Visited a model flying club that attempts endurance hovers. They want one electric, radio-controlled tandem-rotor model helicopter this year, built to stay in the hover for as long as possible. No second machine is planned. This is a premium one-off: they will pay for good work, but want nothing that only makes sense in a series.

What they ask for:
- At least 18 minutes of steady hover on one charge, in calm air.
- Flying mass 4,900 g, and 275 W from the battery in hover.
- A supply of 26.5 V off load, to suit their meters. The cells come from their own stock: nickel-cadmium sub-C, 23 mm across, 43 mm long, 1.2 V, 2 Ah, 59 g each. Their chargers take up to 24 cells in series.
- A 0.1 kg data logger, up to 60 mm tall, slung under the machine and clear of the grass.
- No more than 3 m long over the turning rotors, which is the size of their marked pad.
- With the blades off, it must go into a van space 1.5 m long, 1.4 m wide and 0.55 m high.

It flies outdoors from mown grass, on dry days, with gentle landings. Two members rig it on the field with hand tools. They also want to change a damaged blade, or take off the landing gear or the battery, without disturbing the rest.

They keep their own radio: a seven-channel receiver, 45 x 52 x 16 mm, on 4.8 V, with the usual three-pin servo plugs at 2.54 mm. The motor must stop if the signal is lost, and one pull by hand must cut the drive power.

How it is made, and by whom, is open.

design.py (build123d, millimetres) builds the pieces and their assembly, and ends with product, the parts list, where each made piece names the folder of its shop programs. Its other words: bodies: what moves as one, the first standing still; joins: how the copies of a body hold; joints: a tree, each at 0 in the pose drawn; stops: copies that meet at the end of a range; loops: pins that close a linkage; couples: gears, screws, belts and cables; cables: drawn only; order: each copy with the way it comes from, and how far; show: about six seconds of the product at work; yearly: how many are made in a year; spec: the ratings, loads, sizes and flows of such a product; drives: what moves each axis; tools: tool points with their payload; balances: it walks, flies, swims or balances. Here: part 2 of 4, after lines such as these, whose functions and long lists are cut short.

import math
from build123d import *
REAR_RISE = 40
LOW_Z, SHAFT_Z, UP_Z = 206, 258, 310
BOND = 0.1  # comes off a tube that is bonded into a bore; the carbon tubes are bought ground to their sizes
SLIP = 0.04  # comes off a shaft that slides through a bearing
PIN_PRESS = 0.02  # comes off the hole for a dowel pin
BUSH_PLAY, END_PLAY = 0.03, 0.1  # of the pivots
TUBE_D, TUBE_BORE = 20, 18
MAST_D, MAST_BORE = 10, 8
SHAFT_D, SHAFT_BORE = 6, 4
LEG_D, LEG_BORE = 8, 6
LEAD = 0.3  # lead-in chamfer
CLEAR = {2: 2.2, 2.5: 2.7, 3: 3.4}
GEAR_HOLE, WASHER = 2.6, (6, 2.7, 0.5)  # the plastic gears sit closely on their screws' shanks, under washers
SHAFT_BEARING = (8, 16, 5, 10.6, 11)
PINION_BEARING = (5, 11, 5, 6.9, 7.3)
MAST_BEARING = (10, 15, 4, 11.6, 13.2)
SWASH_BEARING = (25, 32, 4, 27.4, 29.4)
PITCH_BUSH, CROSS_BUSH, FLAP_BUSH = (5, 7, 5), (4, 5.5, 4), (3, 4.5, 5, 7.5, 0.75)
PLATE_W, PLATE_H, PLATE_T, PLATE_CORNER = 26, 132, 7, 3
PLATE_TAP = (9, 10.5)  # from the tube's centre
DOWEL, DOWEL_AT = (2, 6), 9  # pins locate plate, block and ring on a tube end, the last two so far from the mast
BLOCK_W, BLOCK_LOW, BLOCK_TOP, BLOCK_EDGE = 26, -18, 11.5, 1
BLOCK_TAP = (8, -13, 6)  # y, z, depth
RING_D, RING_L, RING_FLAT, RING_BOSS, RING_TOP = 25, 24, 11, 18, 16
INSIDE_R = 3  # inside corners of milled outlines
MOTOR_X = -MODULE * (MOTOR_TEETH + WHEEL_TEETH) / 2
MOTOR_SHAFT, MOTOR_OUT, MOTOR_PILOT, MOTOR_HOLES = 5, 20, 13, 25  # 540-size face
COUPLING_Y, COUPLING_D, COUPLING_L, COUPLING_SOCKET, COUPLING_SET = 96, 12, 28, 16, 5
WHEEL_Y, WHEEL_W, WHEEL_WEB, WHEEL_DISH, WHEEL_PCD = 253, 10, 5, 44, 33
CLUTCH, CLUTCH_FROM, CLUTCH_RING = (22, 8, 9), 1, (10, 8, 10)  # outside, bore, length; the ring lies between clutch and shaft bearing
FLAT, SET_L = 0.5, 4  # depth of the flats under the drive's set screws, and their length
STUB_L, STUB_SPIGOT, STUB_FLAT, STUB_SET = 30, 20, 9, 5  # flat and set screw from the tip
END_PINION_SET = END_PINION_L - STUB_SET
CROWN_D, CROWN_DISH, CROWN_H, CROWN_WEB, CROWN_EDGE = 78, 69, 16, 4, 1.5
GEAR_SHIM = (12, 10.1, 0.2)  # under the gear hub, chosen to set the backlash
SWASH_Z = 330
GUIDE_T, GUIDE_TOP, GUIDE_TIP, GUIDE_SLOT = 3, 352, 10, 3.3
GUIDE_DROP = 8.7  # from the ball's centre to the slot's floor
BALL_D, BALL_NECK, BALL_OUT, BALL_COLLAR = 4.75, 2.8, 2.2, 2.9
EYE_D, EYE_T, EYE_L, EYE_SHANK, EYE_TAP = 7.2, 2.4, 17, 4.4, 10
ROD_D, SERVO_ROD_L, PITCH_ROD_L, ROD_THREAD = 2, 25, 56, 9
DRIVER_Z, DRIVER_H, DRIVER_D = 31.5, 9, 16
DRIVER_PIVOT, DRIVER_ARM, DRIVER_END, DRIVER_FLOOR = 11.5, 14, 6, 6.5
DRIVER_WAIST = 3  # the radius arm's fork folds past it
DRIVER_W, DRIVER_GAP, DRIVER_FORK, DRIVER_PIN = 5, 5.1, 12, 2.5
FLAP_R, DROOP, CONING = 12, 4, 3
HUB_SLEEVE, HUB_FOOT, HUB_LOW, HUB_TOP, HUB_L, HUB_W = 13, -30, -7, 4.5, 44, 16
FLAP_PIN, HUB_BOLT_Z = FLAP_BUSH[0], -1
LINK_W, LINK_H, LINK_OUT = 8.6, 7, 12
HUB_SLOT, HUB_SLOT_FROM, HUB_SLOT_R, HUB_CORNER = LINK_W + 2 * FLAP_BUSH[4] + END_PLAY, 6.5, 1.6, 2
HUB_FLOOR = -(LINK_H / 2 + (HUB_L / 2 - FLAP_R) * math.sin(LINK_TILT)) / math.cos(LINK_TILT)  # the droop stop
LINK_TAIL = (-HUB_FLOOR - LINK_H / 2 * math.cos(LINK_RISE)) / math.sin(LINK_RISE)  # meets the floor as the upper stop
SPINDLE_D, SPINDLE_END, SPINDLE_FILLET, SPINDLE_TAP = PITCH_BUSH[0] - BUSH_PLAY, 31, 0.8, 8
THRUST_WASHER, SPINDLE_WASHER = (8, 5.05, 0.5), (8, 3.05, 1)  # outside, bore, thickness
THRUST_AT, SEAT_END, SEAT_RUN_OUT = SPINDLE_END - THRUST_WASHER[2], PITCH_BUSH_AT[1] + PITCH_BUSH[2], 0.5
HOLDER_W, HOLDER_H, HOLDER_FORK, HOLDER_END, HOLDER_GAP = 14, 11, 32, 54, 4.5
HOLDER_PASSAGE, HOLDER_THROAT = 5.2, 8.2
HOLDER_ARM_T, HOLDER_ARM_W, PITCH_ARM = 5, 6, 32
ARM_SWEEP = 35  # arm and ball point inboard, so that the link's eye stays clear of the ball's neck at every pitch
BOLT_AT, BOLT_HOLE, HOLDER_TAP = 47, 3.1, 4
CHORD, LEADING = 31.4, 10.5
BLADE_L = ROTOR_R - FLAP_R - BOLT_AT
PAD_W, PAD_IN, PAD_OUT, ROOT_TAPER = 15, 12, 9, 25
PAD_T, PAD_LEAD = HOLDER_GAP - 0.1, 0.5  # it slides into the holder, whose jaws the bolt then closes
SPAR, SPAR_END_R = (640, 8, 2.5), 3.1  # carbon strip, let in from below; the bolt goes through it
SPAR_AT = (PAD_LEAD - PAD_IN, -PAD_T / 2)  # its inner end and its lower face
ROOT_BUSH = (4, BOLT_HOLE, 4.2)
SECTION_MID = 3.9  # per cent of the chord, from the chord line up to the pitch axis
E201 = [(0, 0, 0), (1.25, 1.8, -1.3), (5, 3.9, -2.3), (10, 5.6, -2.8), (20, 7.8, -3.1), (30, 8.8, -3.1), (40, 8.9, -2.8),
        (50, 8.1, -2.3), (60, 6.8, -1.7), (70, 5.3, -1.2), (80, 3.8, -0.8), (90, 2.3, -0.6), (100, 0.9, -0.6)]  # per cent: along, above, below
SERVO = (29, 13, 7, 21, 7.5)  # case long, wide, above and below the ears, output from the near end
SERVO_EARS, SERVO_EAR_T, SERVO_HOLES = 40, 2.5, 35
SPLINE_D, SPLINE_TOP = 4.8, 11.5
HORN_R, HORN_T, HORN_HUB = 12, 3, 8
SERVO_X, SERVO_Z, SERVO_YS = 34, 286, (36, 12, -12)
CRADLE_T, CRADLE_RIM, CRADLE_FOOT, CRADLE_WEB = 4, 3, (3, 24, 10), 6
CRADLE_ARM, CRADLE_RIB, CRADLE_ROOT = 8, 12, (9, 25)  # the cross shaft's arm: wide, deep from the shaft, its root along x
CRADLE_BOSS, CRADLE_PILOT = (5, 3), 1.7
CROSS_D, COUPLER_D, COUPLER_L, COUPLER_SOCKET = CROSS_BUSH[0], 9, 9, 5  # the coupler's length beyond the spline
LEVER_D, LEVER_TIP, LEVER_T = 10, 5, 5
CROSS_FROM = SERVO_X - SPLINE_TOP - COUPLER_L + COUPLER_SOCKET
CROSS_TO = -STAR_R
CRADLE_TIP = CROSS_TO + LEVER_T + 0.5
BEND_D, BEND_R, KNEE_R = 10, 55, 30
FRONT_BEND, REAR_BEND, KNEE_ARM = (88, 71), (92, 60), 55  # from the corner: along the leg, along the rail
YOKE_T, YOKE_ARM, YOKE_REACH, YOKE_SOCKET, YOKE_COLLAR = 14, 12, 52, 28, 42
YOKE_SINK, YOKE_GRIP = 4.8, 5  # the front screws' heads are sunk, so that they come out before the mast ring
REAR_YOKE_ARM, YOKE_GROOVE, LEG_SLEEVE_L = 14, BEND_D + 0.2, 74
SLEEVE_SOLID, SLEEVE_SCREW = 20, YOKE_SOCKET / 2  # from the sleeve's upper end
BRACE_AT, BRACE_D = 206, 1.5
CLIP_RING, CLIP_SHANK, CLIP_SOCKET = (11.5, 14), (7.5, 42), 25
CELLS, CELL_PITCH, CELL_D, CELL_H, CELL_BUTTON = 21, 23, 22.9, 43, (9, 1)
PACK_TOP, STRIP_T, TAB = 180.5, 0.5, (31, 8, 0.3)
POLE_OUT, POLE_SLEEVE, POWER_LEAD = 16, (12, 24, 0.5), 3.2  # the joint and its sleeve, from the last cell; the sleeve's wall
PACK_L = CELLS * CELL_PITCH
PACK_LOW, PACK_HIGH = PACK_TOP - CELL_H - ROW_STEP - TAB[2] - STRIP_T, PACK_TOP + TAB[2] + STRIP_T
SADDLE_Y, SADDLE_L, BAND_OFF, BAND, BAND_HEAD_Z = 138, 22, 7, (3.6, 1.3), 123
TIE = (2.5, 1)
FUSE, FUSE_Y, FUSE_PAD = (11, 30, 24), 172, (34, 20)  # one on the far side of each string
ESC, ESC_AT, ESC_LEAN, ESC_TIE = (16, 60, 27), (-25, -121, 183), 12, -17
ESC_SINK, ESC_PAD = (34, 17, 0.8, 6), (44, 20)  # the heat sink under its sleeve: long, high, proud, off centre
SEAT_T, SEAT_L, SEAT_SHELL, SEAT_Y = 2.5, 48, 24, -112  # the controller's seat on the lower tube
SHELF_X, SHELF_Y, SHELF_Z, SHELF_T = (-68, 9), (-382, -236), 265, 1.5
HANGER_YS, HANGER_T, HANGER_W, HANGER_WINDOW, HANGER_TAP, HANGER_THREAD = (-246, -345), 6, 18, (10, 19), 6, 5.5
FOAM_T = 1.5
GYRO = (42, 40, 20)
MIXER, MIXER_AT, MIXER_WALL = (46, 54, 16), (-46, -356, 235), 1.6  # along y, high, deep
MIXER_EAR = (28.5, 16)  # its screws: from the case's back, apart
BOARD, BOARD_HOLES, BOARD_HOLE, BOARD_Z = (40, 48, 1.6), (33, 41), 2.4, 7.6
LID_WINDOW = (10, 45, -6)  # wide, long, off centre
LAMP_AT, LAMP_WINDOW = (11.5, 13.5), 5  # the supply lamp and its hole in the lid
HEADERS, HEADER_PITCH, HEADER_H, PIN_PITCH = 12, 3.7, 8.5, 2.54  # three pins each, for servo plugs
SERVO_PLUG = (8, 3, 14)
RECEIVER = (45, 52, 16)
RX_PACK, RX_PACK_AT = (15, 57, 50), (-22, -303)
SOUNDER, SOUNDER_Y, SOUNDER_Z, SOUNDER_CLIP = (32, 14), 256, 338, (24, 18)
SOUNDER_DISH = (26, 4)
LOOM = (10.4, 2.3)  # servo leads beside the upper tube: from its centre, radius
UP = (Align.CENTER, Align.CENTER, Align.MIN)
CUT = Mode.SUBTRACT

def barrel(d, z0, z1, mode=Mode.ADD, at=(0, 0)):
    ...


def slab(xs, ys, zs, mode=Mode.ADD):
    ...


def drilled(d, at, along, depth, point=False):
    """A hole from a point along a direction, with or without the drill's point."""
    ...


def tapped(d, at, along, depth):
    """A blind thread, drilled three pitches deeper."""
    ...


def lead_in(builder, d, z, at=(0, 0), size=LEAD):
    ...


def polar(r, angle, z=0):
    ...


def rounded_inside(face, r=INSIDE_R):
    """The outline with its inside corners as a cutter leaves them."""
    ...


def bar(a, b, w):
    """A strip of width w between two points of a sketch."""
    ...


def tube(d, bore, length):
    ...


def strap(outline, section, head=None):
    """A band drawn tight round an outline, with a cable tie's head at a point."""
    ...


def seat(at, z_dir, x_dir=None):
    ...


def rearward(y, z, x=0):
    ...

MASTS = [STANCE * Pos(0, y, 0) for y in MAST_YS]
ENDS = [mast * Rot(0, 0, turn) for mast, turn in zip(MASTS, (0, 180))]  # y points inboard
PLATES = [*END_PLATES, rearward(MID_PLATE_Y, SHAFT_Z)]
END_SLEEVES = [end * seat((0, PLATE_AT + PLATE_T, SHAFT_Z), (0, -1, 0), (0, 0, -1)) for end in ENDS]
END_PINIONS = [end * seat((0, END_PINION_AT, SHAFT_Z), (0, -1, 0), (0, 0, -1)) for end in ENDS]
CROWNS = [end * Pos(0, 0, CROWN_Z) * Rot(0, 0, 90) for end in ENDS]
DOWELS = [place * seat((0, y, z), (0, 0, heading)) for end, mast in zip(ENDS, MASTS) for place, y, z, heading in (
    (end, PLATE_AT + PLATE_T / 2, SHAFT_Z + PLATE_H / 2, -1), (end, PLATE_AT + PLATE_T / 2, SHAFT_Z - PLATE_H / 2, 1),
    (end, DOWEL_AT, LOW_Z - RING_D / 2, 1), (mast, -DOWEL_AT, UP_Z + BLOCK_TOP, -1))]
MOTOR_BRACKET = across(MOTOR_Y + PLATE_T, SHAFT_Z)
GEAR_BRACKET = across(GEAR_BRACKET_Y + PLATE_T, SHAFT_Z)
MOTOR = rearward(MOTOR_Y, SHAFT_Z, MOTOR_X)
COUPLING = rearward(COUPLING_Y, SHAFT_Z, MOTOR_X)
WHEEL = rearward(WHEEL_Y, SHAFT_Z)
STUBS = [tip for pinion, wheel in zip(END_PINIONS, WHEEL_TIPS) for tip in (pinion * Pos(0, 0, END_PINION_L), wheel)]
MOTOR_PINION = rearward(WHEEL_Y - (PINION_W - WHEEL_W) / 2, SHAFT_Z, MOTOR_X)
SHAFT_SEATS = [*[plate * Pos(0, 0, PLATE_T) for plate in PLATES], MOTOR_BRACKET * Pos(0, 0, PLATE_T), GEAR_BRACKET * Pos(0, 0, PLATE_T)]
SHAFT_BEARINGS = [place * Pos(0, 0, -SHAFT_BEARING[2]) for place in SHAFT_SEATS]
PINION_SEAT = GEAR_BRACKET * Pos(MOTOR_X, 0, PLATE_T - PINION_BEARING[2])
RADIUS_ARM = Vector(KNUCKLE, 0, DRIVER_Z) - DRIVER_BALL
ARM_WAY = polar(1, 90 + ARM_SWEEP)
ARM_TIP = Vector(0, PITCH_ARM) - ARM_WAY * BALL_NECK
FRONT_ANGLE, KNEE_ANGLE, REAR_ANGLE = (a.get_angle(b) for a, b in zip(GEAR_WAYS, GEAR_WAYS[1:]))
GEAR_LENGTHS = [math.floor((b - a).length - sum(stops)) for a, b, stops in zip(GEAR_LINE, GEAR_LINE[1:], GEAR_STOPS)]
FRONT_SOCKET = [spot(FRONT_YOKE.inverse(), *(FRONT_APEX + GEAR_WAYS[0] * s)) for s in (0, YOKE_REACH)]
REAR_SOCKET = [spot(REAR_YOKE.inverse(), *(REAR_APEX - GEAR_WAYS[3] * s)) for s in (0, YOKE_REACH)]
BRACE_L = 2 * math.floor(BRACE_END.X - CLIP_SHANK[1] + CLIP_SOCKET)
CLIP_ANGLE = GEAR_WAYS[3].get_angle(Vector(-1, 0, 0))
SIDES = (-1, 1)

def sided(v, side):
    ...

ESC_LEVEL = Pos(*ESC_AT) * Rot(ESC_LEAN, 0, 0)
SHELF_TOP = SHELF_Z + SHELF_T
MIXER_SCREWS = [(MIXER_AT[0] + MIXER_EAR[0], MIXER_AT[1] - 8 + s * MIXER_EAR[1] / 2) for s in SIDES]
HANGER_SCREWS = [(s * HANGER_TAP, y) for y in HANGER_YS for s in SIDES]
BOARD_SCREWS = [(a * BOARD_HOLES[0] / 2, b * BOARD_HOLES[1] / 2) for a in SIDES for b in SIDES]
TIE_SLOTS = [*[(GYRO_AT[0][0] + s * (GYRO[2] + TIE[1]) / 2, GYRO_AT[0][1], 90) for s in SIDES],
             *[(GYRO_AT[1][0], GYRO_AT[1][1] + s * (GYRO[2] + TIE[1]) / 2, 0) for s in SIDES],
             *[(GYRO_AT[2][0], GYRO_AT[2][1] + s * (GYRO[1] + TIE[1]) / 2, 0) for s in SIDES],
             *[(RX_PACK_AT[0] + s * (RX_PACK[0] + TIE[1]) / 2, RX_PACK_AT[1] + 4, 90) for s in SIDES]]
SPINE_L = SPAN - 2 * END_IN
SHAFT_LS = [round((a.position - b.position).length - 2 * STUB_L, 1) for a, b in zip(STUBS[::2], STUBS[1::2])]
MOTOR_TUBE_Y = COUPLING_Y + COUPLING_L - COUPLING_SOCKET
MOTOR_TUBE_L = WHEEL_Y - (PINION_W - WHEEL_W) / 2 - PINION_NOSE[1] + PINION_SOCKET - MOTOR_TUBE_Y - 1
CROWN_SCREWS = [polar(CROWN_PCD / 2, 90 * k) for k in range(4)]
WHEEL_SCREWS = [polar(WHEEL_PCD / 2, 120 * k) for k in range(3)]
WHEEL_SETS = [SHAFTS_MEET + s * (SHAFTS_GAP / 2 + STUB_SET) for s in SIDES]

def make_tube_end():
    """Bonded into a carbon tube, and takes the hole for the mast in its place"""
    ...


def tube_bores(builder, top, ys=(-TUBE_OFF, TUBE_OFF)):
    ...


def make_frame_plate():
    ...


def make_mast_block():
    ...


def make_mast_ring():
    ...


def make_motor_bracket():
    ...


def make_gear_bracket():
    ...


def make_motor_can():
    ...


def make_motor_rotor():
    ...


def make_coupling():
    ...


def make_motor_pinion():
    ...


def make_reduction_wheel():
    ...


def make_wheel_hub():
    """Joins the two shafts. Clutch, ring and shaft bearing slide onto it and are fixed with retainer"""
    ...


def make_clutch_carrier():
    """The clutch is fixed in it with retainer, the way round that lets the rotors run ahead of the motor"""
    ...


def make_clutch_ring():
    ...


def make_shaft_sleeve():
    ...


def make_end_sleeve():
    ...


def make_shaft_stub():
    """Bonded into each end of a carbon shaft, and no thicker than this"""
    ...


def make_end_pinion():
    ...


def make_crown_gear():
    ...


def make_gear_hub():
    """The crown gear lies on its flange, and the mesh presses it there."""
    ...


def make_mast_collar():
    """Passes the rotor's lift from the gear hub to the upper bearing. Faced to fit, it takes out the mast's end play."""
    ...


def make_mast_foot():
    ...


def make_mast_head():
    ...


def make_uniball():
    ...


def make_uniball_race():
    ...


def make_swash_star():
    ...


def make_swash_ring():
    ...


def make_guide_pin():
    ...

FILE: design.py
def swash_guide(rise):
    """Stands on the end plate; its slot keeps the star from turning."""
    foot, top = PLATE_TAP[1] - 4.5, GUIDE_TOP + rise - UP_Z
    floor = SWASH_Z + rise - UP_Z - GUIDE_DROP
    with BuildPart() as guide:
        with BuildSketch():
            Polygon((-PLATE_W / 2 - 1, foot), (PLATE_W / 2 + 1, foot), (PLATE_W / 2 + 1, foot + 9), (GUIDE_TIP / 2 + 2, foot + 17), (GUIDE_TIP / 2, top),
                    (-GUIDE_TIP / 2, top), (-GUIDE_TIP / 2 - 2, foot + 17), (-PLATE_W / 2 - 1, foot + 9), align=None)
            fillet(vertices(), 1)
            Circle(TUBE_D / 2 + 0.1, mode=CUT)
            with Locations((0, (floor + top + GUIDE_SLOT) / 2)):
                SlotOverall(top + GUIDE_SLOT - floor, GUIDE_SLOT, rotation=90, mode=CUT)
            with Locations(*[(s * PLATE_TAP[0], PLATE_TAP[1]) for s in SIDES]):
                Circle(CLEAR[2.5] / 2, mode=CUT)
        extrude(amount=GUIDE_T)
    return guide.part


def make_front_guide():
    return swash_guide(0)


def make_rear_guide():
    return swash_guide(REAR_RISE)


def make_driver_collar():
    reach = DRIVER_PIVOT + DRIVER_END / 2
    with BuildSketch() as outline:
        Circle(DRIVER_D / 2)
        bar((0, 0), (-reach, 0), DRIVER_FORK)
        with Locations((-reach, 0)):
            Rectangle(2 * (reach - DRIVER_FLOOR), DRIVER_GAP, mode=CUT)
    with BuildPart() as collar:
        extrude(rounded_inside(outline.face(), 1.6), amount=DRIVER_H / 2, both=True)
        barrel(MAST_D, -DRIVER_H / 2, DRIVER_H / 2, CUT)
        lead_in(collar, MAST_D, DRIVER_H / 2)
        drilled(3, (0, 0, 0), (1, 0, 0), DRIVER_D)
        drilled(DRIVER_PIN + BUSH_PLAY, (-DRIVER_PIVOT, -DRIVER_FORK, 0), (0, 1, 0), 2 * DRIVER_FORK)
    return collar.part


def make_driver_arm():
    pivots = [(s * DRIVER_ARM / 2, 0) for s in SIDES]
    with BuildSketch() as outline:
        bar(*pivots, DRIVER_WAIST)
        with Locations(*pivots):
            Circle(DRIVER_END / 2)
    with BuildPart() as arm:
        extrude(rounded_inside(outline.face(), INSIDE_R + 0.1), amount=DRIVER_W / 2, both=True)
        for at in pivots:
            barrel(DRIVER_PIN - PIN_PRESS, -DRIVER_W / 2, DRIVER_W / 2, CUT, at)
    return arm.part


def make_radius_arm():
    length = RADIUS_ARM.length
    with BuildPart() as arm:
        with BuildSketch(Plane.YZ):
            Circle(EYE_D / 2)
            Polygon((-2.5, 2), (2.5, 2), (DRIVER_FORK / 2, length - 9), (-DRIVER_FORK / 2, length - 9), align=None)
        extrude(amount=EYE_T / 2, both=True)
        with BuildSketch(Plane.XZ):
            with Locations((0, length)):
                Circle(DRIVER_END / 2)
            Polygon((-EYE_T / 2, length - 10), (EYE_T / 2, length - 10), (DRIVER_END / 2, length), (-DRIVER_END / 2, length), align=None)
        extrude(amount=DRIVER_FORK / 2, both=True)
        slab((-DRIVER_END, DRIVER_END), (-DRIVER_GAP / 2, DRIVER_GAP / 2), (length - 6, length + DRIVER_END), CUT)
        drilled(DRIVER_PIN + BUSH_PLAY, (0, -DRIVER_FORK, length), (0, 1, 0), 2 * DRIVER_FORK)
        Sphere(BALL_D / 2 + 0.02, mode=CUT)
    return arm.part


# ================================================================ links and servos
def make_link_ball():
    with BuildPart() as ball:
        Sphere(BALL_D / 2)
        barrel(BALL_COLLAR, -BALL_NECK, BALL_OUT)
        barrel(BALL_D, BALL_OUT, BALL_D, CUT)
        barrel(2.05, -BALL_NECK, BALL_OUT, CUT)
    return ball.part


def make_link_eye():
    with BuildPart() as eye:
        with BuildSketch(Plane.YZ):
            Circle(EYE_D / 2)
            bar((0, 0), (0, EYE_L - EYE_TAP), EYE_SHANK - 0.8)
        extrude(amount=EYE_T / 2, both=True)
        with Locations((0, 0, EYE_L - EYE_TAP - 1.5)):
            Cone(EYE_SHANK / 2 + 0.2, EYE_SHANK / 2 - 0.2, EYE_TAP + 1.5, align=UP)
        barrel(ROD_D, EYE_L - EYE_TAP, EYE_L, CUT)
        Sphere(BALL_D / 2 + 0.02, mode=CUT)
    return eye.part


def link_rod(length):
    with BuildPart() as rod:
        barrel(ROD_D, 0, length)
    return rod.part


def make_servo_rod():
    return link_rod(SERVO_ROD_L)


def make_pitch_rod():
    return link_rod(PITCH_ROD_L)


SERVO_MID = SERVO[4] - SERVO[0] / 2
SERVO_SCREWS = [SERVO_MID + s * SERVO_HOLES / 2 for s in SIDES]


def make_servo_case():
    length, width, above, below, _ = SERVO
    with BuildPart() as case:
        with BuildSketch(Plane.XY.offset(-below)):
            with Locations((SERVO_MID, 0)):
                RectangleRounded(length, width, 0.8)
        extrude(amount=above + below)
        for z in (-3, 4 - below):
            with BuildSketch(Plane.XY.offset(z)):
                with Locations((SERVO_MID, 0)):
                    Rectangle(length + 1, width + 1)
                    Rectangle(length - 0.6, width - 0.6, mode=CUT)
            extrude(amount=0.3, mode=CUT)
        with BuildSketch():
            with Locations((SERVO_MID, 0)):
                RectangleRounded(SERVO_EARS, width, 1)
            with Locations(*[(x, 0) for x in SERVO_SCREWS]):
                Circle(1.2, mode=CUT)
        extrude(amount=SERVO_EAR_T)
        barrel(10, above, above + 1)
        barrel(SPLINE_D + 0.06, 0, above + 1, CUT)
    return case.part


def make_servo_output():
    with BuildPart() as output:
        barrel(SPLINE_D, 0.05, SPLINE_TOP)  # 21-tooth spline, drawn plain
        barrel(2, SPLINE_TOP - 5, SPLINE_TOP, CUT)
    return output.part


def make_servo_horn():
    with BuildPart() as horn:
        barrel(HORN_HUB, -3, HORN_T / 2)
        with BuildSketch():
            Polygon((0, -3.5), (HORN_R, -2.5), (HORN_R, 2.5), (0, 3.5), align=None)
            with Locations((HORN_R, 0)):
                Circle(2.5)
                Circle(1, mode=CUT)
        extrude(amount=HORN_T / 2, both=True)
        barrel(SPLINE_D, -3, 0, CUT)
        barrel(CLEAR[2], 0, HORN_T, CUT)
    return horn.part


CROSS_L = CROSS_FROM - CROSS_TO
COUPLER_SET = COUPLER_L - COUPLER_SOCKET / 2


def make_servo_coupler():
    """Sits on the spline under the servo's centre screw, as a horn does"""
    with BuildPart() as coupler:
        barrel(COUPLER_D, -3, COUPLER_L)
        barrel(SPLINE_D, -3, 0, CUT)  # 21-tooth spline, drawn plain
        barrel(CLEAR[2], 0, HORN_T / 2, CUT)
        barrel(CROSS_D, HORN_T / 2, COUPLER_L, CUT)
        for d in (COUPLER_D, CROSS_D):
            lead_in(coupler, d, COUPLER_L)
        drilled(3, (0, 0, COUPLER_SET), (-1, 0, 0), COUPLER_D)
    return coupler.part


CROSS_FLATS = ((0, COUPLER_SOCKET), (CROSS_L - LEVER_T, CROSS_L))


def make_cross_shaft():
    """Takes the middle servo's turn past the mast to the near side"""
    with BuildPart() as shaft:
        barrel(CROSS_D - BUSH_PLAY, 0, CROSS_L)
        for z in (0, CROSS_L):
            lead_in(shaft, CROSS_D - BUSH_PLAY, z)
        for flat in CROSS_FLATS:
            slab((-CROSS_D, FLAT - CROSS_D / 2), (-CROSS_D, CROSS_D), flat, CUT)
    return shaft.part


def make_cross_lever():
    lean = math.degrees(math.acos((LEVER_D - LEVER_TIP) / 2 / HORN_R))
    hub, tip = ([Vector(x, 0) + polar(d / 2, a) for a in (lean, back, -lean)] for x, d, back in ((0, LEVER_D, 180), (HORN_R, LEVER_TIP, 0)))
    with BuildPart() as lever:
        with BuildSketch():
            with BuildLine():
                ThreePointArc(*hub)
                ThreePointArc(*tip)
                Line(hub[0], tip[0])
                Line(hub[2], tip[2])
            make_face()
            Circle(CROSS_D / 2, mode=CUT)
            with Locations((HORN_R, 0)):
                Circle(1, mode=CUT)
        extrude(amount=LEVER_T / 2, both=True)
        drilled(2.5, (0, 0, 0), (-1, 0, 0), LEVER_D)
    return lever.part


def servo_cradle(rise):
    """Screwed to the mast block, whose centre is its origin; holds three servos and the cross shaft."""
    axis, face, wall = SERVO_Z + rise - UP_Z, SERVO_X - SERVO_EAR_T, BLOCK_W / 2
    mid, foot = axis - SERVO_MID, BLOCK_TAP[1]
    back, cross = wall + CRADLE_FOOT[0], SERVO_YS[1]
    with BuildPart() as cradle:
        with BuildSketch(Plane.YZ.offset(face - CRADLE_T)):
            with Locations((cross, mid)):
                RectangleRounded(SERVO_YS[0] - SERVO_YS[2] + SERVO[1] + 2 * CRADLE_RIM, SERVO_EARS + 2, CRADLE_RIM)
            with Locations(*[(y, mid) for y in SERVO_YS]):
                Rectangle(SERVO[1] + 0.5, SERVO[0] + 0.5, mode=CUT)
        extrude(amount=CRADLE_T)
        screws = [(y, mid + s * SERVO_HOLES / 2) for y in SERVO_YS for s in SIDES]
        with BuildSketch(Plane.YZ.offset(face - CRADLE_T)):
            with Locations(*screws):
                Circle(CRADLE_BOSS[0] / 2)
        extrude(amount=-CRADLE_BOSS[1])
        slab((wall, back), (-CRADLE_FOOT[1] / 2, CRADLE_FOOT[1] / 2), (foot - CRADLE_FOOT[2] / 2, foot + CRADLE_FOOT[2] / 2))
        away = math.copysign(1, axis)  # the arm passes under the front block and over the rear one
        near, flank, far = (axis + away * v for v in (-CRADLE_ARM / 2, CRADLE_ARM / 2, CRADLE_RIB))
        low, room = min(foot - CRADLE_FOOT[2] / 2, far), COUPLER_D / 2 + 0.5
        with BuildSketch(Plane.XZ):
            Polygon((wall, low), (back + 2, low), (face - CRADLE_T, axis - 8), (face - CRADLE_T, axis + 22), (wall, max(foot + 8, far)), align=None)
        extrude(amount=CRADLE_WEB / 2, both=True)
        slab(CRADLE_ROOT, (-CRADLE_WEB / 2, cross + CRADLE_ARM / 2), (near, far))
        with BuildSketch(Plane.XZ.offset(-cross)):
            Polygon(*[(CRADLE_TIP, near), (CRADLE_ROOT[0], near), (CRADLE_ROOT[0], far), (CRADLE_TIP, flank)][::int(away)], align=None)
        extrude(amount=CRADLE_ARM / 2, both=True)
        slab((wall, face - CRADLE_T), (cross - room, cross + room), (axis - room, axis + room), CUT)
        for at in screws:
            drilled(CRADLE_PILOT, (face, *at), (-1, 0, 0), CRADLE_T + CRADLE_BOSS[1] + 1)
        drilled(CROSS_D + 0.8, (CRADLE_TIP, cross, axis), (1, 0, 0), wall - CRADLE_TIP)
        drilled(CROSS_BUSH[1] + BOND, (CRADLE_TIP, cross, axis), (1, 0, 0), CROSS_BUSH[2])  # the bush is bonded in, with the shaft in place
        for s in SIDES:
            drilled(CLEAR[2.5] + 0.2, (wall, s * BLOCK_TAP[0], foot), (1, 0, 0), CRADLE_FOOT[0])
    return cradle.part


def make_front_cradle():
    return servo_cradle(0)


def make_rear_cradle():
    return servo_cradle(REAR_RISE)


# ================================================================ rotor head
def hub_slots():
    with BuildSketch(Plane.XY.offset(HUB_FLOOR)) as slots:
        with Locations(*[(s * (HUB_SLOT_FROM + HUB_L / 4), 0) for s in SIDES]):
            RectangleRounded(HUB_L / 2, HUB_SLOT, HUB_SLOT_R)
    return slots.sketch


def make_rotor_hub():
    with BuildPart() as hub:
        with BuildSketch(Plane.XY.offset(HUB_LOW)):
            RectangleRounded(HUB_L, HUB_W, HUB_CORNER)
        extrude(amount=HUB_TOP - HUB_LOW)
        barrel(HUB_SLEEVE, HUB_FOOT, HUB_LOW)
        barrel(MAST_D, HUB_FOOT, HUB_TOP, CUT)
        lead_in(hub, MAST_D, HUB_FOOT)
        lead_in(hub, HUB_SLEEVE, HUB_FOOT)
        extrude(hub_slots(), amount=HUB_TOP - HUB_FLOOR, mode=CUT)
        for s in SIDES:
            drilled(FLAP_PIN - PIN_PRESS, (s * FLAP_R, -HUB_W / 2, 0), (0, 1, 0), HUB_W)
        drilled(BOLT_HOLE, (0, -HUB_W / 2, HUB_BOLT_Z), (0, 1, 0), HUB_W)
    return hub.part


def make_flap_link():
    """In one piece with the spindle on which the blade holder turns, so that no screw is bent"""
    with BuildPart() as link:
        slab((-LINK_W / 2, LINK_W / 2), (-LINK_H / 2, LINK_H / 2), (-LINK_TAIL, LINK_OUT))
        barrel(SPINDLE_D, LINK_OUT, SPINDLE_END)
        fillet(link.edges().filter_by(GeomType.CIRCLE).sort_by(Axis.Z)[0], SPINDLE_FILLET)
        lead_in(link, SPINDLE_D, SPINDLE_END)
        drilled(FLAP_BUSH[1], (-LINK_W / 2, 0, 0), (1, 0, 0), LINK_W)
        for s in SIDES:
            lead_in(link, FLAP_BUSH[1], 0, (s * LINK_W / 2, 0))
        tapped(3, (0, 0, SPINDLE_END), (0, 0, -1), SPINDLE_TAP)
    return link.part


def holder_outline():
    heel, side = LINK_OUT + END_PLAY, HOLDER_W / 2
    tip = [tuple(ARM_TIP + polar(s * HOLDER_ARM_W / 2, ARM_SWEEP))[:2] for s in (1, -1)]
    with BuildSketch() as body:
        bar((heel, 0), (HOLDER_END - side, 0), HOLDER_W)
        with Locations((HOLDER_END - side, 0)):
            Circle(side)
    with BuildSketch() as whole:
        add(body.sketch)
        Polygon((heel, 0), (heel + 7, 0), (heel + 7, side + 5), *tip, (heel, side + 3), align=None)
    return body.face(), rounded_inside(whole.face())


def make_blade_holder():
    """Two bushes and a thrust washer, all lined with PTFE and greased, leave
    0.085 N m of friction under the blade's pull, which asks 0.05 N m of a servo"""
    body, whole = holder_outline()
    with BuildPart() as holder:
        extrude(body, amount=HOLDER_H / 2, both=True)
        extrude(whole, amount=HOLDER_ARM_T / 2, both=True)
        slab((HOLDER_FORK, HOLDER_END), (-HOLDER_W, HOLDER_W), (-HOLDER_GAP / 2, HOLDER_GAP / 2), CUT)
        for d, to in ((PITCH_BUSH[1], SEAT_END), (PITCH_BUSH[1] - 0.2, SEAT_END + SEAT_RUN_OUT), (HOLDER_PASSAGE, THRUST_AT)):
            drilled(d, (LINK_OUT, 0, 0), (1, 0, 0), to - LINK_OUT)
        lead_in(holder, PITCH_BUSH[1], 0, (LINK_OUT + END_PLAY, 0))
        drilled(HOLDER_THROAT, (THRUST_AT, 0, 0), (1, 0, 0), HOLDER_END)
        barrel(BOLT_HOLE, -HOLDER_H, HOLDER_H, CUT, (BOLT_AT, 0))
        tapped(2, ARM_TIP, -ARM_WAY, HOLDER_TAP)
    return holder.part


def blade_section():
    """The upper and the lower curve, as (y, z) from the nose to the tail."""
    return [[(LEADING - row[0] * CHORD / 100, (row[k] - SECTION_MID) * CHORD / 100) for row in E201] for k in (1, 2)]


def blade_plan():
    """Corners of the blade seen from above."""
    nose, tail, pad = LEADING, LEADING - CHORD, PAD_W / 2
    return [(-PAD_IN, pad), (PAD_OUT, pad), (PAD_OUT + 5, nose), (BLADE_L, nose), (BLADE_L, tail), (PAD_OUT + ROOT_TAPER, tail), (PAD_OUT, -pad), (-PAD_IN, -pad)]


def spar_slot():
    with BuildSketch(Plane.XY.offset(SPAR_AT[1] + SPAR[2])) as slot:
        with Locations((SPAR_AT[0] + SPAR[0] / 2, 0)):
            RectangleRounded(SPAR[0] + 2 * (SPAR_END_R + PAD_LEAD), SPAR[1] + BOND, SPAR_END_R)
    return slot.sketch


def make_blade_spar():
    with BuildPart() as spar:
        Box(*SPAR, align=(Align.MIN, Align.CENTER, Align.MIN))
        barrel(ROOT_BUSH[0] + BOND, 0, SPAR[2], CUT, (-SPAR_AT[0], 0))
    return spar.part


def make_root_bush():
    return tube(*ROOT_BUSH)


def blade():
    # at rest its tip sags 12 mm more, and passes the spine by 20; it is drawn straight, as it flies
    upper, lower = blade_section()
    with BuildPart() as piece:
        with BuildSketch(Plane.YZ.offset(PAD_OUT)):
            with BuildLine():
                points = [*upper[::-1], *lower[1:]]
                curve = Spline(*points, mode=Mode.PRIVATE)
                stations = [curve.param_at_point(point) for point in points[1:-1]]
                ends = [points[0], *(curve @ ((a + b) / 2) for a, b in zip(stations, stations[1:])), points[-1]]
                for start, point, end in zip(ends, points[1:], ends[1:]):
                    ThreePointArc(start, point, end)
                Line(upper[-1], lower[-1])
            make_face()
        extrude(amount=BLADE_L - PAD_OUT, dir=(1, 0, 0))
        nose, tail = blade_plan()[1:3], blade_plan()[5:7]
        with BuildSketch():
            for a, b, out in ((*nose, 1), (*tail[::-1], -1)):
                near, far = ((a[0] + f * (b[0] - a[0]), a[1] + f * (b[1] - a[1])) for f in (-0.2, 1.2))
                Polygon(*[near, far, (near[0], far[1])][::out], align=None)
        extrude(amount=HOLDER_GAP, both=True, mode=CUT)
        slab((-PAD_IN, PAD_OUT), (-PAD_W / 2, PAD_W / 2), (-PAD_T / 2, PAD_T / 2))
        chamfer(piece.edges().filter_by(Axis.Y).group_by(Axis.X)[0], PAD_LEAD)
        barrel(ROOT_BUSH[0] + BOND, -HOLDER_GAP, HOLDER_GAP, CUT)
        extrude(spar_slot(), amount=-HOLDER_GAP, mode=CUT)
    return piece.part


def make_front_blade():
    return mirror(blade(), Plane.XZ)


def make_rear_blade():
    return blade()


# ================================================================ landing gear
def yoke_arms(socket, width):
    root, mouth = socket
    for s in SIDES:
        bar((0, root.Y), (s * mouth.X, mouth.Y), width)


def yoke_sockets(socket):
    """Mouth and direction of each leg's socket."""
    root, mouth = socket
    return [(sided(mouth, s), sided(root - mouth, s).normalized()) for s in SIDES]


def make_front_yoke():
    with BuildSketch() as outline:
        yoke_arms(FRONT_SOCKET, YOKE_ARM)
        with Locations((0, -PLATE_TAP[1] - 3)):
            Rectangle(PLATE_W, 13)
        Circle(TUBE_D / 2, mode=CUT)
    with BuildPart() as yoke:
        extrude(rounded_inside(outline.face()), amount=YOKE_T, dir=(0, 0, 1))
        for s in SIDES:
            barrel(CLEAR[2.5], 0, YOKE_T, CUT, (s * PLATE_TAP[0], -PLATE_TAP[1]))
            barrel(YOKE_SINK, YOKE_GRIP, YOKE_T, CUT, (s * PLATE_TAP[0], -PLATE_TAP[1]))
        for mouth, inward in yoke_sockets(FRONT_SOCKET):
            drilled(LEG_D, mouth - inward * 2, inward, YOKE_SOCKET + 2, point=True)
            with Locations(Plane(mouth - inward, z_dir=inward)):
                Cone(LEG_D / 2 + LEAD + 1, LEG_D / 2, LEAD + 1, align=UP, mode=CUT)
    return yoke.part


SLEEVE_SCREWS = [tuple(mouth + inward * (YOKE_SOCKET - SLEEVE_SCREW))[:2] for mouth, inward in yoke_sockets(REAR_SOCKET)]


def make_rear_yoke():
    """The legs' sleeves lie in grooves that are open to the front, so that the landing gear comes off as one."""
    with BuildPart() as groove:
        slab((-BEND_D, YOKE_SOCKET + BEND_D / 2), (-YOKE_GROOVE / 2, YOKE_GROOVE / 2), (-BEND_D / 2, YOKE_T))
        fillet(groove.edges(), BEND_D / 2)
    with BuildSketch() as outline:
        yoke_arms(REAR_SOCKET, REAR_YOKE_ARM)
        Circle(RING_D / 2 + 0.5)
    with BuildPart() as yoke:
        extrude(rounded_inside(outline.face()), amount=YOKE_T, dir=(0, 0, 1))
        barrel(RING_D - 1, YOKE_T, YOKE_COLLAR)
        tube_bores(yoke, YOKE_COLLAR, (0,))
        for mouth, inward in yoke_sockets(REAR_SOCKET):
            with Locations(Plane(mouth, inward, Vector(0, 0, 1) - inward * inward.Z)):
                add(groove.part, mode=CUT)
        for at in SLEEVE_SCREWS:
            barrel(CLEAR[3], 0, YOKE_T, CUT, at)
    return yoke.part


def bent_tube(coming, going, angle, radius):
    """Comes along +x to its corner at the origin, and goes on at the angle."""
    turn = radius * math.tan(math.radians(angle / 2))
    with BuildPart() as piece:
        with BuildLine():
            Line((-coming, 0), (-turn, 0))
            JernArc((-turn, 0), (1, 0), radius, angle)
            Line(polar(turn, angle), polar(going, angle))
        with BuildSketch(Plane.YZ.offset(-coming)):
            Circle(BEND_D / 2)
            Circle(LEG_D / 2, mode=CUT)
        sweep()
    return piece.part


def make_front_bend():
    return bent_tube(*FRONT_BEND, FRONT_ANGLE, BEND_R)


def make_rear_bend():
    return bent_tube(*REAR_BEND, REAR_ANGLE, BEND_R)


def make_knee():
    return bent_tube(KNEE_ARM, KNEE_ARM, KNEE_ANGLE, KNEE_R)


def make_leg_sleeve():
    with BuildPart() as sleeve:
        barrel(BEND_D, 0, LEG_SLEEVE_L)
        drilled(LEG_D, (0, 0, LEG_SLEEVE_L), (0, 0, -1), LEG_SLEEVE_L - SLEEVE_SOLID, point=True)
        lead_in(sleeve, LEG_D, LEG_SLEEVE_L)
        drilled(3, (-BEND_D / 2, 0, SLEEVE_SCREW), (1, 0, 0), BEND_D)
    return sleeve.part


def make_brace_clip():
    leg = polar(1, CLIP_ANGLE)
    with BuildPart() as clip:
        with Locations(Plane((0, 0, 0), z_dir=leg)):
            Cylinder(CLIP_RING[0] / 2, CLIP_RING[1])
        with Locations(Plane.YZ):
            Cylinder(CLIP_SHANK[0] / 2, CLIP_SHANK[1], align=UP)
        drilled(LEG_D + 0.2, leg * -CLIP_RING[1], leg, 2 * CLIP_RING[1])
        drilled(BRACE_D + 0.3, (CLIP_SHANK[1], 0, 0), (-1, 0, 0), CLIP_SOCKET)
        slab((CLIP_SHANK[1] - CLIP_SOCKET, CLIP_SHANK[1]), (-CLIP_SHANK[0], 0), (-BRACE_D / 2 - 0.15, BRACE_D / 2 + 0.15), CUT)  # the wire is bedded in from below
    return clip.part


def make_brace():
    with BuildPart() as wire:
        barrel(BRACE_D, -BRACE_L / 2, BRACE_L / 2)
    return wire.part


# ================================================================ battery and speed controller
def make_cell():
    with BuildPart() as cell:
        barrel(CELL_D, -CELL_H / 2, CELL_H / 2 - CELL_BUTTON[1])
        chamfer(cell.edges().filter_by(GeomType.CIRCLE), 0.8)
        barrel(CELL_BUTTON[0], 0, CELL_H / 2)
    return cell.part


def make_cell_tab():
    with BuildPart() as tab:
        with BuildSketch():
            RectangleRounded(*TAB[:2], 2)
        extrude(amount=TAB[2])
    return tab.part


def make_pole_tab():
    with BuildPart() as tab:
        with BuildSketch():
            with Locations(((POLE_OUT + 3 - TAB[1] / 2) / 2, 0)):
                RectangleRounded(POLE_OUT + 3 + TAB[1] / 2, TAB[1], 2)
        extrude(amount=TAB[2])
    return tab.part


def make_pole_sleeve():
    """Shrunk over a pole tab and the lead that is soldered to it"""
    start, end, wall = POLE_SLEEVE
    with BuildPart() as sleeve:
        with BuildSketch(Plane.YZ.offset(start)):
            with Locations((0, (TAB[2] + POWER_LEAD) / 2)):
                RectangleRounded(TAB[1] + 2 * wall, TAB[2] + POWER_LEAD + 2 * wall, wall)
                Rectangle(TAB[1], TAB[2] + POWER_LEAD, mode=CUT)
        extrude(amount=end - start)
    return sleeve.part


def make_pack_strip():
    """Covers the tabs under, between and over the strings."""
    with BuildPart() as strip:
        with BuildSketch():
            RectangleRounded(CELL_PITCH, PACK_L, 6)
        extrude(amount=STRIP_T)
    return strip.part


SADDLE_H = LOW_Z - PACK_HIGH


def make_pack_saddle():
    with BuildPart() as saddle:
        with BuildSketch(Plane.XZ):
            Polygon((-CELL_PITCH / 2, -SADDLE_H), (CELL_PITCH / 2, -SADDLE_H), (CELL_PITCH / 2, 3 - SADDLE_H), (TUBE_D / 2 - 1, -6),
                    (1 - TUBE_D / 2, -6), (-CELL_PITCH / 2, 3 - SADDLE_H), align=None)
            Circle(TUBE_D / 2, mode=CUT)
            with Locations((0, 7 - SADDLE_H)):
                RectangleRounded(13, 8, 2, mode=CUT)
        extrude(amount=SADDLE_L / 2, both=True)
    return saddle.part


def make_pack_band():
    half, r = CELL_PITCH / 2, (TUBE_D - BOND) / 2
    with BuildSketch() as outline:
        Circle(r)
        Polygon((-half, PACK_LOW - LOW_Z), (half, PACK_LOW - LOW_Z), (half, 3 - SADDLE_H), (r, 0), (-r, 0), (-half, 3 - SADDLE_H), align=None)
    return strap(outline.sketch, BAND, (-half - 2.2, BAND_HEAD_Z - LOW_Z))


def make_pack_tie():
    with BuildSketch() as outline:
        Rectangle(CELL_PITCH, PACK_HIGH - PACK_LOW, align=(Align.CENTER, Align.MIN))
    return strap(outline.sketch, TIE, (CELL_PITCH / 2 + 2.2, 60))


def make_speed_controller():
    with BuildPart() as esc:
        Box(*ESC)
        fillet(esc.edges(), 3)
        with BuildSketch(Plane((-ESC[0] / 2, ESC_SINK[3], 0), (0, 1, 0), (-1, 0, 0))):
            RectangleRounded(*ESC_SINK[:2], 2)
        extrude(amount=ESC_SINK[2], taper=40)
    return esc.part


SEAT_FACE = ESC[0] / 2 + FOAM_T


def make_controller_seat():
    """A half shell on the lower tube, and a plate that hangs clear of the battery"""
    outer, span = ESC_AT[0] + SEAT_FACE, (-SEAT_SHELL / 2, SEAT_SHELL / 2)
    with BuildPart() as piece:
        Cylinder(RING_D / 2 - 0.5, SEAT_SHELL, rotation=(90, 0, 0))
        slab((-1, RING_D), span, (-RING_D, RING_D), CUT)
        slab((outer, -TUBE_D / 4), span, (-7, 0))
        slab((outer, outer + SEAT_T), span, (ESC_AT[2] - LOW_Z, 0))
        with Locations(Pos(0, -SEAT_Y, -LOW_Z) * ESC_LEVEL * Pos(SEAT_FACE + SEAT_T / 2, 0, 0)):
            Box(SEAT_T, SEAT_L, ESC[2])
        Cylinder(TUBE_D / 2, SEAT_SHELL, rotation=(90, 0, 0), mode=CUT)
    return piece.part


def make_controller_tie():
    with BuildSketch() as outline:
        with Locations((-ESC[0] / 2, 0)):
            Rectangle(ESC[0] + FOAM_T + SEAT_T, ESC[2], align=(Align.MIN, Align.CENTER))
        fillet(vertices().group_by(Axis.X)[0], 3)
    return strap(outline.sketch, TIE, (SEAT_FACE - 4, ESC[2] / 2 + 2.2))


def foam_pad(length, width, thickness=FOAM_T):
    with BuildPart() as pad:
        with BuildSketch():
            RectangleRounded(length, width, 2)
        extrude(amount=thickness)
    return pad.part


def make_controller_pad():
    return foam_pad(*ESC_PAD)


def make_radio_pad():
    return foam_pad(36, 14)


def make_fuse_pad():
    return foam_pad(*FUSE_PAD)


def make_fuse_holder():
    with BuildPart() as holder:
        Box(*FUSE)
        fillet(holder.edges(), 2)
    return holder.part


def make_power_plug():
    with BuildPart() as plug:
        barrel(9, -11, 11)
        fillet(plug.edges().filter_by(GeomType.CIRCLE), 2)
        barrel(3.4, -11, 11, CUT)
    return plug.part


# ================================================================ radio
HANGER_L = UP_Z - SHELF_TOP


def make_shelf_hanger():
    with BuildSketch() as outline:
        Circle(RING_D / 2)
        bar((0, 0), (0, -HANGER_L), HANGER_W)
        with Locations((0, 11 + HANGER_WINDOW[1] / 2 - HANGER_L - 1)):
            RectangleRounded(*HANGER_WINDOW, INSIDE_R, mode=CUT)
    with BuildPart() as hanger:
        extrude(rounded_inside(outline.face()), amount=HANGER_T, dir=(0, 0, 1))
        tube_bores(hanger, HANGER_T, (0,))
        for s in SIDES:
            tapped(2.5, (s * HANGER_TAP, -HANGER_L, HANGER_T / 2), (0, 1, 0), HANGER_THREAD)
    return hanger.part

def make_shelf():
    with BuildPart() as shelf:
        with BuildSketch():
            with Locations((sum(SHELF_X) / 2, sum(SHELF_Y) / 2)):
                RectangleRounded(SHELF_X[1] - SHELF_X[0], SHELF_Y[1] - SHELF_Y[0], 4)
            with Locations((SHELF_X[0], SHELF_Y[1])):
                RectangleRounded(34, 120, 4, mode=CUT)
            with Locations(*HANGER_SCREWS, *MIXER_SCREWS):
                Circle(CLEAR[2.5] / 2, mode=CUT)
            for x, y, turn in TIE_SLOTS:
                with Locations((x, y)):
                    SlotOverall(TIE[0] + 2.5, TIE[1] + 1, rotation=turn, mode=CUT)
        extrude(amount=SHELF_T)
    return shelf.part


def cased_unit(size, label):
    """A moulded box with a seam and a sunk panel on top."""
    with BuildPart() as unit:
        Box(*size)
        fillet(unit.edges(), 1.2)
        with BuildSketch(Plane.XY.offset(size[2] / 2)):
            RectangleRounded(*label, 1)
        extrude(amount=-0.4, mode=CUT)
        with BuildSketch():
            Rectangle(size[0] + 1, size[1] + 1)
            Rectangle(size[0] - 0.6, size[1] - 0.6, mode=CUT)
        extrude(amount=0.4, mode=CUT)
    return unit.part


def make_gyro():
    return cased_unit(GYRO, (GYRO[0] - 7, GYRO[1] - 7))


def make_receiver():
    return cased_unit(RECEIVER, (RECEIVER[0] - 8, RECEIVER[1] - 10))


def make_receiver_pack():
    with BuildPart() as pack:
        Box(*RX_PACK)
        fillet(pack.edges().filter_by(Axis.Z), 6)
    return pack.part


def shelf_tie(width, height):
    """Round a unit and through the shelf, whose far face is y = 0."""
    with BuildSketch() as outline:
        Rectangle(width, height + FOAM_T + SHELF_T, align=(Align.CENTER, Align.MIN))
    return strap(outline.sketch, TIE, (width / 2 + 2.2, height / 2))


def make_upright_tie():
    return shelf_tie(GYRO[2], GYRO[1])


def make_flat_tie():
    return shelf_tie(GYRO[1], GYRO[2])


def make_receiver_pack_tie():
    return shelf_tie(RX_PACK[0], RX_PACK[2])


def make_loom_tie():
    with BuildSketch() as outline:
        with BuildLine():
            r = (TUBE_D - BOND) / 2
            lean = math.degrees(math.acos((r - LOOM[1]) / LOOM[0]))
            far = [Vector(LOOM[0], 0) + polar(LOOM[1], a) for a in (lean, 0, -lean)]
            ThreePointArc(polar(r, lean), (-r, 0), polar(r, -lean))
            ThreePointArc(*far)
            Line(polar(r, lean), far[0])
            Line(polar(r, -lean), far[2])
        make_face()
    return strap(outline.sketch, (4.8, 1), (0, -r - 2.2))


def make_mixer_case():
    width, height, depth = MIXER
    ear = SHELF_Z - MIXER_AT[2]
    with BuildPart() as case:
        with BuildSketch():
            RectangleRounded(width, height, 3)
        extrude(amount=depth)
        with BuildSketch(Plane.XY.offset(MIXER_WALL)):
            RectangleRounded(width - 2 * MIXER_WALL, height - 2 * MIXER_WALL, 1.4)
        extrude(amount=depth, mode=CUT)
        for at in BOARD_SCREWS:
            barrel(5.5, MIXER_WALL, BOARD_Z, at=at)
            barrel(1.7, 0, BOARD_Z, CUT, at)
        ys = [y - MIXER_AT[1] for _, y in MIXER_SCREWS]
        slab((ys[0] - 4, ys[1] + 4), (height / 2, ear), (depth - 8, MIXER_EAR[0] + 4))
        for y in ys:
            drilled(CLEAR[2.5] + 0.2, (y, ear, MIXER_EAR[0]), (0, -1, 0), ear - height / 2)
    return case.part


def make_mixer_lid():
    width, height, depth = MIXER
    with BuildPart() as lid:
        with BuildSketch(Plane.XY.offset(depth)):
            RectangleRounded(width, height - 0.6, 3)
        extrude(amount=MIXER_WALL)
        for at in BOARD_SCREWS:
            barrel(5.5, BOARD_Z + BOARD[2], depth, at=at)
            barrel(2.5, BOARD_Z, depth + MIXER_WALL, CUT, at)
        with BuildSketch(Plane.XY.offset(depth)):
            with Locations((LID_WINDOW[2], 0)):
                RectangleRounded(*LID_WINDOW[:2], 1)
            with Locations(LAMP_AT):
                Circle(LAMP_WINDOW / 2)
        extrude(amount=MIXER_WALL, mode=CUT)
    return lid.part


def make_mixer_board():
    with BuildPart() as board:
        with BuildSketch():
            RectangleRounded(*BOARD[:2], 1)
            with Locations(*BOARD_SCREWS):
                Circle(BOARD_HOLE / 2, mode=CUT)
        extrude(amount=BOARD[2])
    return board.part


def make_sounder():
    with BuildPart() as sounder:
        Cylinder(SOUNDER[0] / 2, SOUNDER[1])
        fillet(sounder.edges().filter_by(GeomType.CIRCLE), 2)
        barrel(SOUNDER_DISH[0], SOUNDER[1] / 2 - SOUNDER_DISH[1], SOUNDER[1], CUT)
        with BuildSketch(Plane.XY.offset(-2)):
            Circle(SOUNDER[0])
            Circle(SOUNDER[0] / 2 - 0.4, mode=CUT)
        extrude(amount=0.5, mode=CUT)
        barrel(4, 0, SOUNDER[1], CUT)
    return sounder.part


def make_sounder_clip():
    with BuildPart() as clip:
        Cylinder(SOUNDER_CLIP[0] / 2, SOUNDER_CLIP[1])
        slab((-5, 5), (0, SOUNDER_Z - UP_Z - 11), (-SOUNDER_CLIP[1] / 2, SOUNDER_CLIP[1] / 2))
        Cylinder(TUBE_D / 2 + 0.1, SOUNDER_CLIP[1], mode=CUT)
        drilled(SOUNDER[0] + 0.1, (-SOUNDER[1], SOUNDER_Z - UP_Z, 0), (1, 0, 0), 2 * SOUNDER[1])
    return clip.part


def inline_unit(size, hole):
    """A small housing that hangs on its lead."""
    with BuildPart() as unit:
        Box(*size)
        fillet(unit.edges(), 0.8)
        Cylinder(hole / 2, size[2], mode=CUT)
    return unit.part


def make_radio_switch():
    return inline_unit((8, 9, 40), 2)


def make_lead_plug():
    return inline_unit((8, 5.5, 25), 3.4)


def make_servo_plug():
    with BuildPart() as plug:
        Box(*SERVO_PLUG, align=UP)
        chamfer(plug.edges().filter_by(Axis.Z).group_by(Axis.Y)[-1], 0.4)  # the key
        Box(2 * PIN_PITCH + 1.5, 2.1, SERVO_PLUG[2], align=UP, mode=CUT)
    return plug.part


def make_charge_plug():
    return inline_unit((6, 4, 15), 2)


# ================================================================ standard parts
def make_socket_screw(d, length):
    with BuildPart() as screw:
        barrel({2: 3.8, 2.5: 4.5, 3: 5.5}[d], 0, d)
        barrel(d, -length, 0)
        with BuildSketch(Plane.XY.offset(d)):
            RegularPolygon({2: 1.5, 2.5: 2, 3: 2.5}[d] / 2, 6, major_radius=False)
        extrude(amount=-0.55 * d, mode=CUT)
    return screw.part


def make_set_screw(d, length):
    with BuildPart() as screw:
        barrel(d, -length, 0)
        lead_in(screw, d, -length, size=0.12 * d)
        with BuildSketch():
            RegularPolygon({2.5: 1.3, 3: 1.5}[d] / 2, 6, major_radius=False)
        extrude(amount=-1.2, mode=CUT)
    return screw.part


def make_tapping_screw(length):
    with BuildPart() as screw:
        barrel(4.2, 0, 1.8)
        fillet(screw.edges().sort_by(Axis.Z)[-1], 0.8)
        barrel(2.2, 1.8 - length, 0)
        with Locations((0, 0, -length)):
            Cone(0.2, 1.1, 1.8, align=UP)
        with Locations((0, 0, 1.8)):
            Box(2.2, 0.5, 1.6, mode=CUT)
            Box(0.5, 2.2, 1.6, mode=CUT)
    return screw.part


def make_button_screw(length):
    with BuildPart() as bolt:
        barrel(5.7, 0, 1.65)
        fillet(bolt.edges().sort_by(Axis.Z)[-1], 1.3)
        barrel(3, -length, 0)
        with BuildSketch(Plane.XY.offset(1.65)):
            RegularPolygon(1, 6, major_radius=False)
        extrude(amount=-1, mode=CUT)
    return bolt.part


def make_lock_nut(d):
    flats, hexagon, height = {2.5: (5, 2, 2.75), 3: (5.5, 2.4, 4)}[d]
    with BuildPart() as nut:
        with BuildSketch():
            RegularPolygon(flats / 2, 6, major_radius=False)
        extrude(amount=hexagon)
        barrel(flats - 0.3, hexagon, height)
        barrel(d, 0, height, CUT)
    return nut.part


def make_dowel(d, length):
    with BuildPart() as pin:
        Cylinder(d / 2, length, align=UP)
        chamfer(pin.edges().filter_by(GeomType.CIRCLE), d / 10)
    return pin.part


def make_wrapped_bush(bush):
    bore, d, length = bush
    with BuildPart() as piece:
        barrel(d, 0, length)
        barrel(bore, 0, length, CUT)
        chamfer(piece.edges().filter_by(GeomType.CIRCLE), 0.2)
        slab((-0.07, 0.07), (-d, 0), (0, length), CUT)  # the joint
    return piece.part


def make_flap_bush():
    bore, d, length, flange, thickness = FLAP_BUSH
    with BuildPart() as bush:
        barrel(d, thickness - length, 0)
        barrel(flange, 0, thickness)
        barrel(bore + BUSH_PLAY, thickness - length, thickness, CUT)
        lead_in(bush, d, thickness - length)
        lead_in(bush, bore + BUSH_PLAY, thickness)
    return bush.part


def make_inner_ring(bearing):
    return tube(bearing[3], bearing[0], bearing[2])


def make_outer_ring(bearing):
    return tube(bearing[1], bearing[4], bearing[2])


def radial(place, r, angle, z=0):
    """For a screw that points at the axis, with its origin at radius r."""
    return place * seat(polar(r, angle, z), polar(1, angle))


if __name__ == "__main__":
    spine_tube, tube_end, frame_plate = tube(TUBE_D - BOND, TUBE_BORE, SPINE_L), make_tube_end(), make_frame_plate()
    mast_block, mast_ring, shaft_stub, end_pinion = make_mast_block(), make_mast_ring(), make_shaft_stub(), make_end_pinion()
    shaft_sleeve, crown_gear, gear_hub, mast_collar = make_shaft_sleeve(), make_crown_gear(), make_gear_hub(), make_mast_collar()
    end_sleeve, mast_foot, mast_head, blade_spar = make_end_sleeve(), make_mast_foot(), make_mast_head(), make_blade_spar()
    shaft_inner, shaft_outer = make_inner_ring(SHAFT_BEARING), make_outer_ring(SHAFT_BEARING)
    mast_inner, mast_outer = make_inner_ring(MAST_BEARING), make_outer_ring(MAST_BEARING)
    swash_inner, swash_outer = make_inner_ring(SWASH_BEARING), make_outer_ring(SWASH_BEARING)
    uniball, uniball_race, swash_star, swash_ring, guide_pin = make_uniball(), make_uniball_race(), make_swash_star(), make_swash_ring(), make_guide_pin()
    driver_collar, driver_arm, radius_arm = make_driver_collar(), make_driver_arm(), make_radius_arm()
    link_ball, link_eye, servo_rod, pitch_rod = make_link_ball(), make_link_eye(), make_servo_rod(), make_pitch_rod()
    servo_case, servo_output, servo_horn, cross_shaft = make_servo_case(), make_servo_output(), make_servo_horn(), make_cross_shaft()
    rotor_hub, flap_link, flap_pin, flap_bush = make_rotor_hub(), make_flap_link(), make_dowel(FLAP_PIN, HUB_W), make_flap_bush()
    pitch_bush, blade_holder, blade_bolt, lock_nut = make_wrapped_bush(PITCH_BUSH), make_blade_holder(), make_button_screw(16), make_lock_nut(3)
    thrust_washer, spindle_washer, spindle_screw = tube(*THRUST_WASHER), tube(*SPINDLE_WASHER), make_button_screw(8)
    front_blade, rear_blade, root_bush = make_front_blade(), make_rear_blade(), make_root_bush()
    dowel, washer, gear_shim, servo_coupler, cross_bush = make_dowel(*DOWEL), tube(*WASHER), tube(*GEAR_SHIM), make_servo_coupler(), make_wrapped_bush(CROSS_BUSH)
    pole_sleeve, fuse_pad, fuse_holder = make_pole_sleeve(), make_fuse_pad(), make_fuse_holder()
    front_leg, front_rail, rear_rail, rear_leg = (tube(LEG_D - BOND, LEG_BORE, length) for length in GEAR_LENGTHS)
    front_bend, rear_bend, knee, leg_sleeve, brace_clip = make_front_bend(), make_rear_bend(), make_knee(), make_leg_sleeve(), make_brace_clip()
    cell, cell_tab, pole_tab, pack_strip = make_cell(), make_cell_tab(), make_pole_tab(), make_pack_strip()
    pack_saddle, pack_band, pack_tie, power_plug = make_pack_saddle(), make_pack_band(), make_pack_tie(), make_power_plug()
    shelf_hanger, gyro, radio_pad, upright_tie, loom_tie = make_shelf_hanger(), make_gyro(), make_radio_pad(), make_upright_tie(), make_loom_tie()
    m2x5, m2x8, driver_pin, mixer_nut = make_socket_screw(2, 5), make_socket_screw(2, 8), make_dowel(DRIVER_PIN, DRIVER_FORK), make_lock_nut(2.5)
    m25x6, m25x8, m25x10 = (make_socket_screw(2.5, length) for length in (6, 8, 10))
    m3x10, m3x12, m3x18, m3x22 = (make_socket_screw(3, length) for length in (10, 12, 18, 22))
    tapping, long_tapping = make_tapping_screw(9.5), make_tapping_screw(16)
    set_m25, set_m3, drive_set = make_set_screw(2.5, 3), make_set_screw(3, 3), make_set_screw(3, SET_L)
    servo_plug, cross_lever, mast_r = make_servo_plug(), make_cross_lever(), (MAST_D - SLIP) / 2

    assembly = Compound(children=[
        *[rearward(-SPINE_L / 2, z) * spine_tube for z in (LOW_Z, UP_Z)],  # Spine tube
        *[end * seat((0, 0, z), (0, 1, 0), (1, 0, 0)) * tube_end for end in ENDS for z in (LOW_Z, UP_Z)],  # Tube end
        *[place * frame_plate for place in PLATES],  # Frame plate
        *[mast * Pos(0, 0, UP_Z) * mast_block for mast in MASTS],  # Mast block
        *[end * Pos(0, 0, LOW_Z) * mast_ring for end in ENDS],  # Mast ring
        *[place * dowel for place in DOWELS],  # Dowel
        MOTOR_BRACKET * make_motor_bracket(),  # Motor bracket-1
        GEAR_BRACKET * make_gear_bracket(),  # Gear bracket-1
        MOTOR * make_motor_can(),  # Motor can-1
        MOTOR * make_motor_rotor(),  # Motor rotor-1
        *[MOTOR * Pos(0, s * MOTOR_HOLES / 2, PLATE_T) * m3x12 for s in SIDES],  # Motor screw
        COUPLING * make_coupling(),  # Coupling-1
        radial(COUPLING, MOTOR_SHAFT / 2 - FLAT + SET_L, 180, COUPLING_SET) * drive_set,  # Coupling set screw-1
        rearward(MOTOR_TUBE_Y, SHAFT_Z, MOTOR_X) * tube(SHAFT_D - SLIP, SHAFT_BORE, MOTOR_TUBE_L),  # Motor shaft-1
        MOTOR_PINION * make_motor_pinion(),  # Motor pinion-1
        PINION_SEAT * make_inner_ring(PINION_BEARING),  # Pinion bearing inner-1
        PINION_SEAT * make_outer_ring(PINION_BEARING),  # Pinion bearing outer-1
        STUBS[0] * Pos(0, 0, -STUB_L - SHAFT_LS[0]) * tube(SHAFT_D - SLIP, SHAFT_BORE, SHAFT_LS[0]),  # Front shaft-1
        STUBS[2] * Pos(0, 0, -STUB_L - SHAFT_LS[1]) * tube(SHAFT_D - SLIP, SHAFT_BORE, SHAFT_LS[1]),  # Rear shaft-1
        WHEEL * make_reduction_wheel(),  # Reduction wheel-1
        WHEEL * make_wheel_hub(),  # Wheel hub-1
        WHEEL * make_clutch_carrier(),  # Clutch carrier-1
        WHEEL * Pos(0, 0, CLUTCH_FROM) * tube(*CLUTCH),  # One-way clutch-1
        WHEEL * Pos(0, 0, CLUTCH_FROM + CLUTCH[2]) * make_clutch_ring(),  # Clutch ring-1
        *[WHEEL * Pos(p.X, p.Y, WHEEL_W) * washer for p in WHEEL_SCREWS],  # Wheel washer
        *[WHEEL * Pos(p.X, p.Y, WHEEL_W + WASHER[2]) * m25x10 for p in WHEEL_SCREWS],  # Wheel screw
        *[radial(WHEEL, SHAFT_D / 2 - FLAT + SET_L, 180, z) * drive_set for z in WHEEL_SETS],  # Wheel set screw
        *[place * shaft_inner for place in SHAFT_BEARINGS],  # Shaft bearing inner
        *[place * shaft_outer for place in SHAFT_BEARINGS],  # Shaft bearing outer
        *[place * Rot(180, 0, 0) * shaft_sleeve for place in SHAFT_SEATS[2:4]],  # Shaft sleeve
        *[place * end_sleeve for place in END_SLEEVES],  # End sleeve
        *[place * shaft_stub for place in STUBS],  # Shaft stub
        *[place * end_pinion for place in END_PINIONS],  # End pinion
        *[radial(place, SHAFT_D / 2 - FLAT + SET_L, 270, END_PINION_SET) * drive_set for place in END_PINIONS],  # Pinion set screw
        *[place * crown_gear for place in CROWNS],  # Crown gear
        *[place * gear_hub for place in CROWNS],  # Gear hub
        *[mast * Pos(0, 0, LOW_Z + RING_TOP) * gear_shim for mast in MASTS],  # Gear shim
        *[place * Pos(p.X, p.Y, CROWN_WEB) * washer for place in CROWNS for p in CROWN_SCREWS],  # Gear washer
        *[place * Pos(p.X, p.Y, CROWN_WEB + WASHER[2]) * m25x8 for place in CROWNS for p in CROWN_SCREWS],  # Gear screw
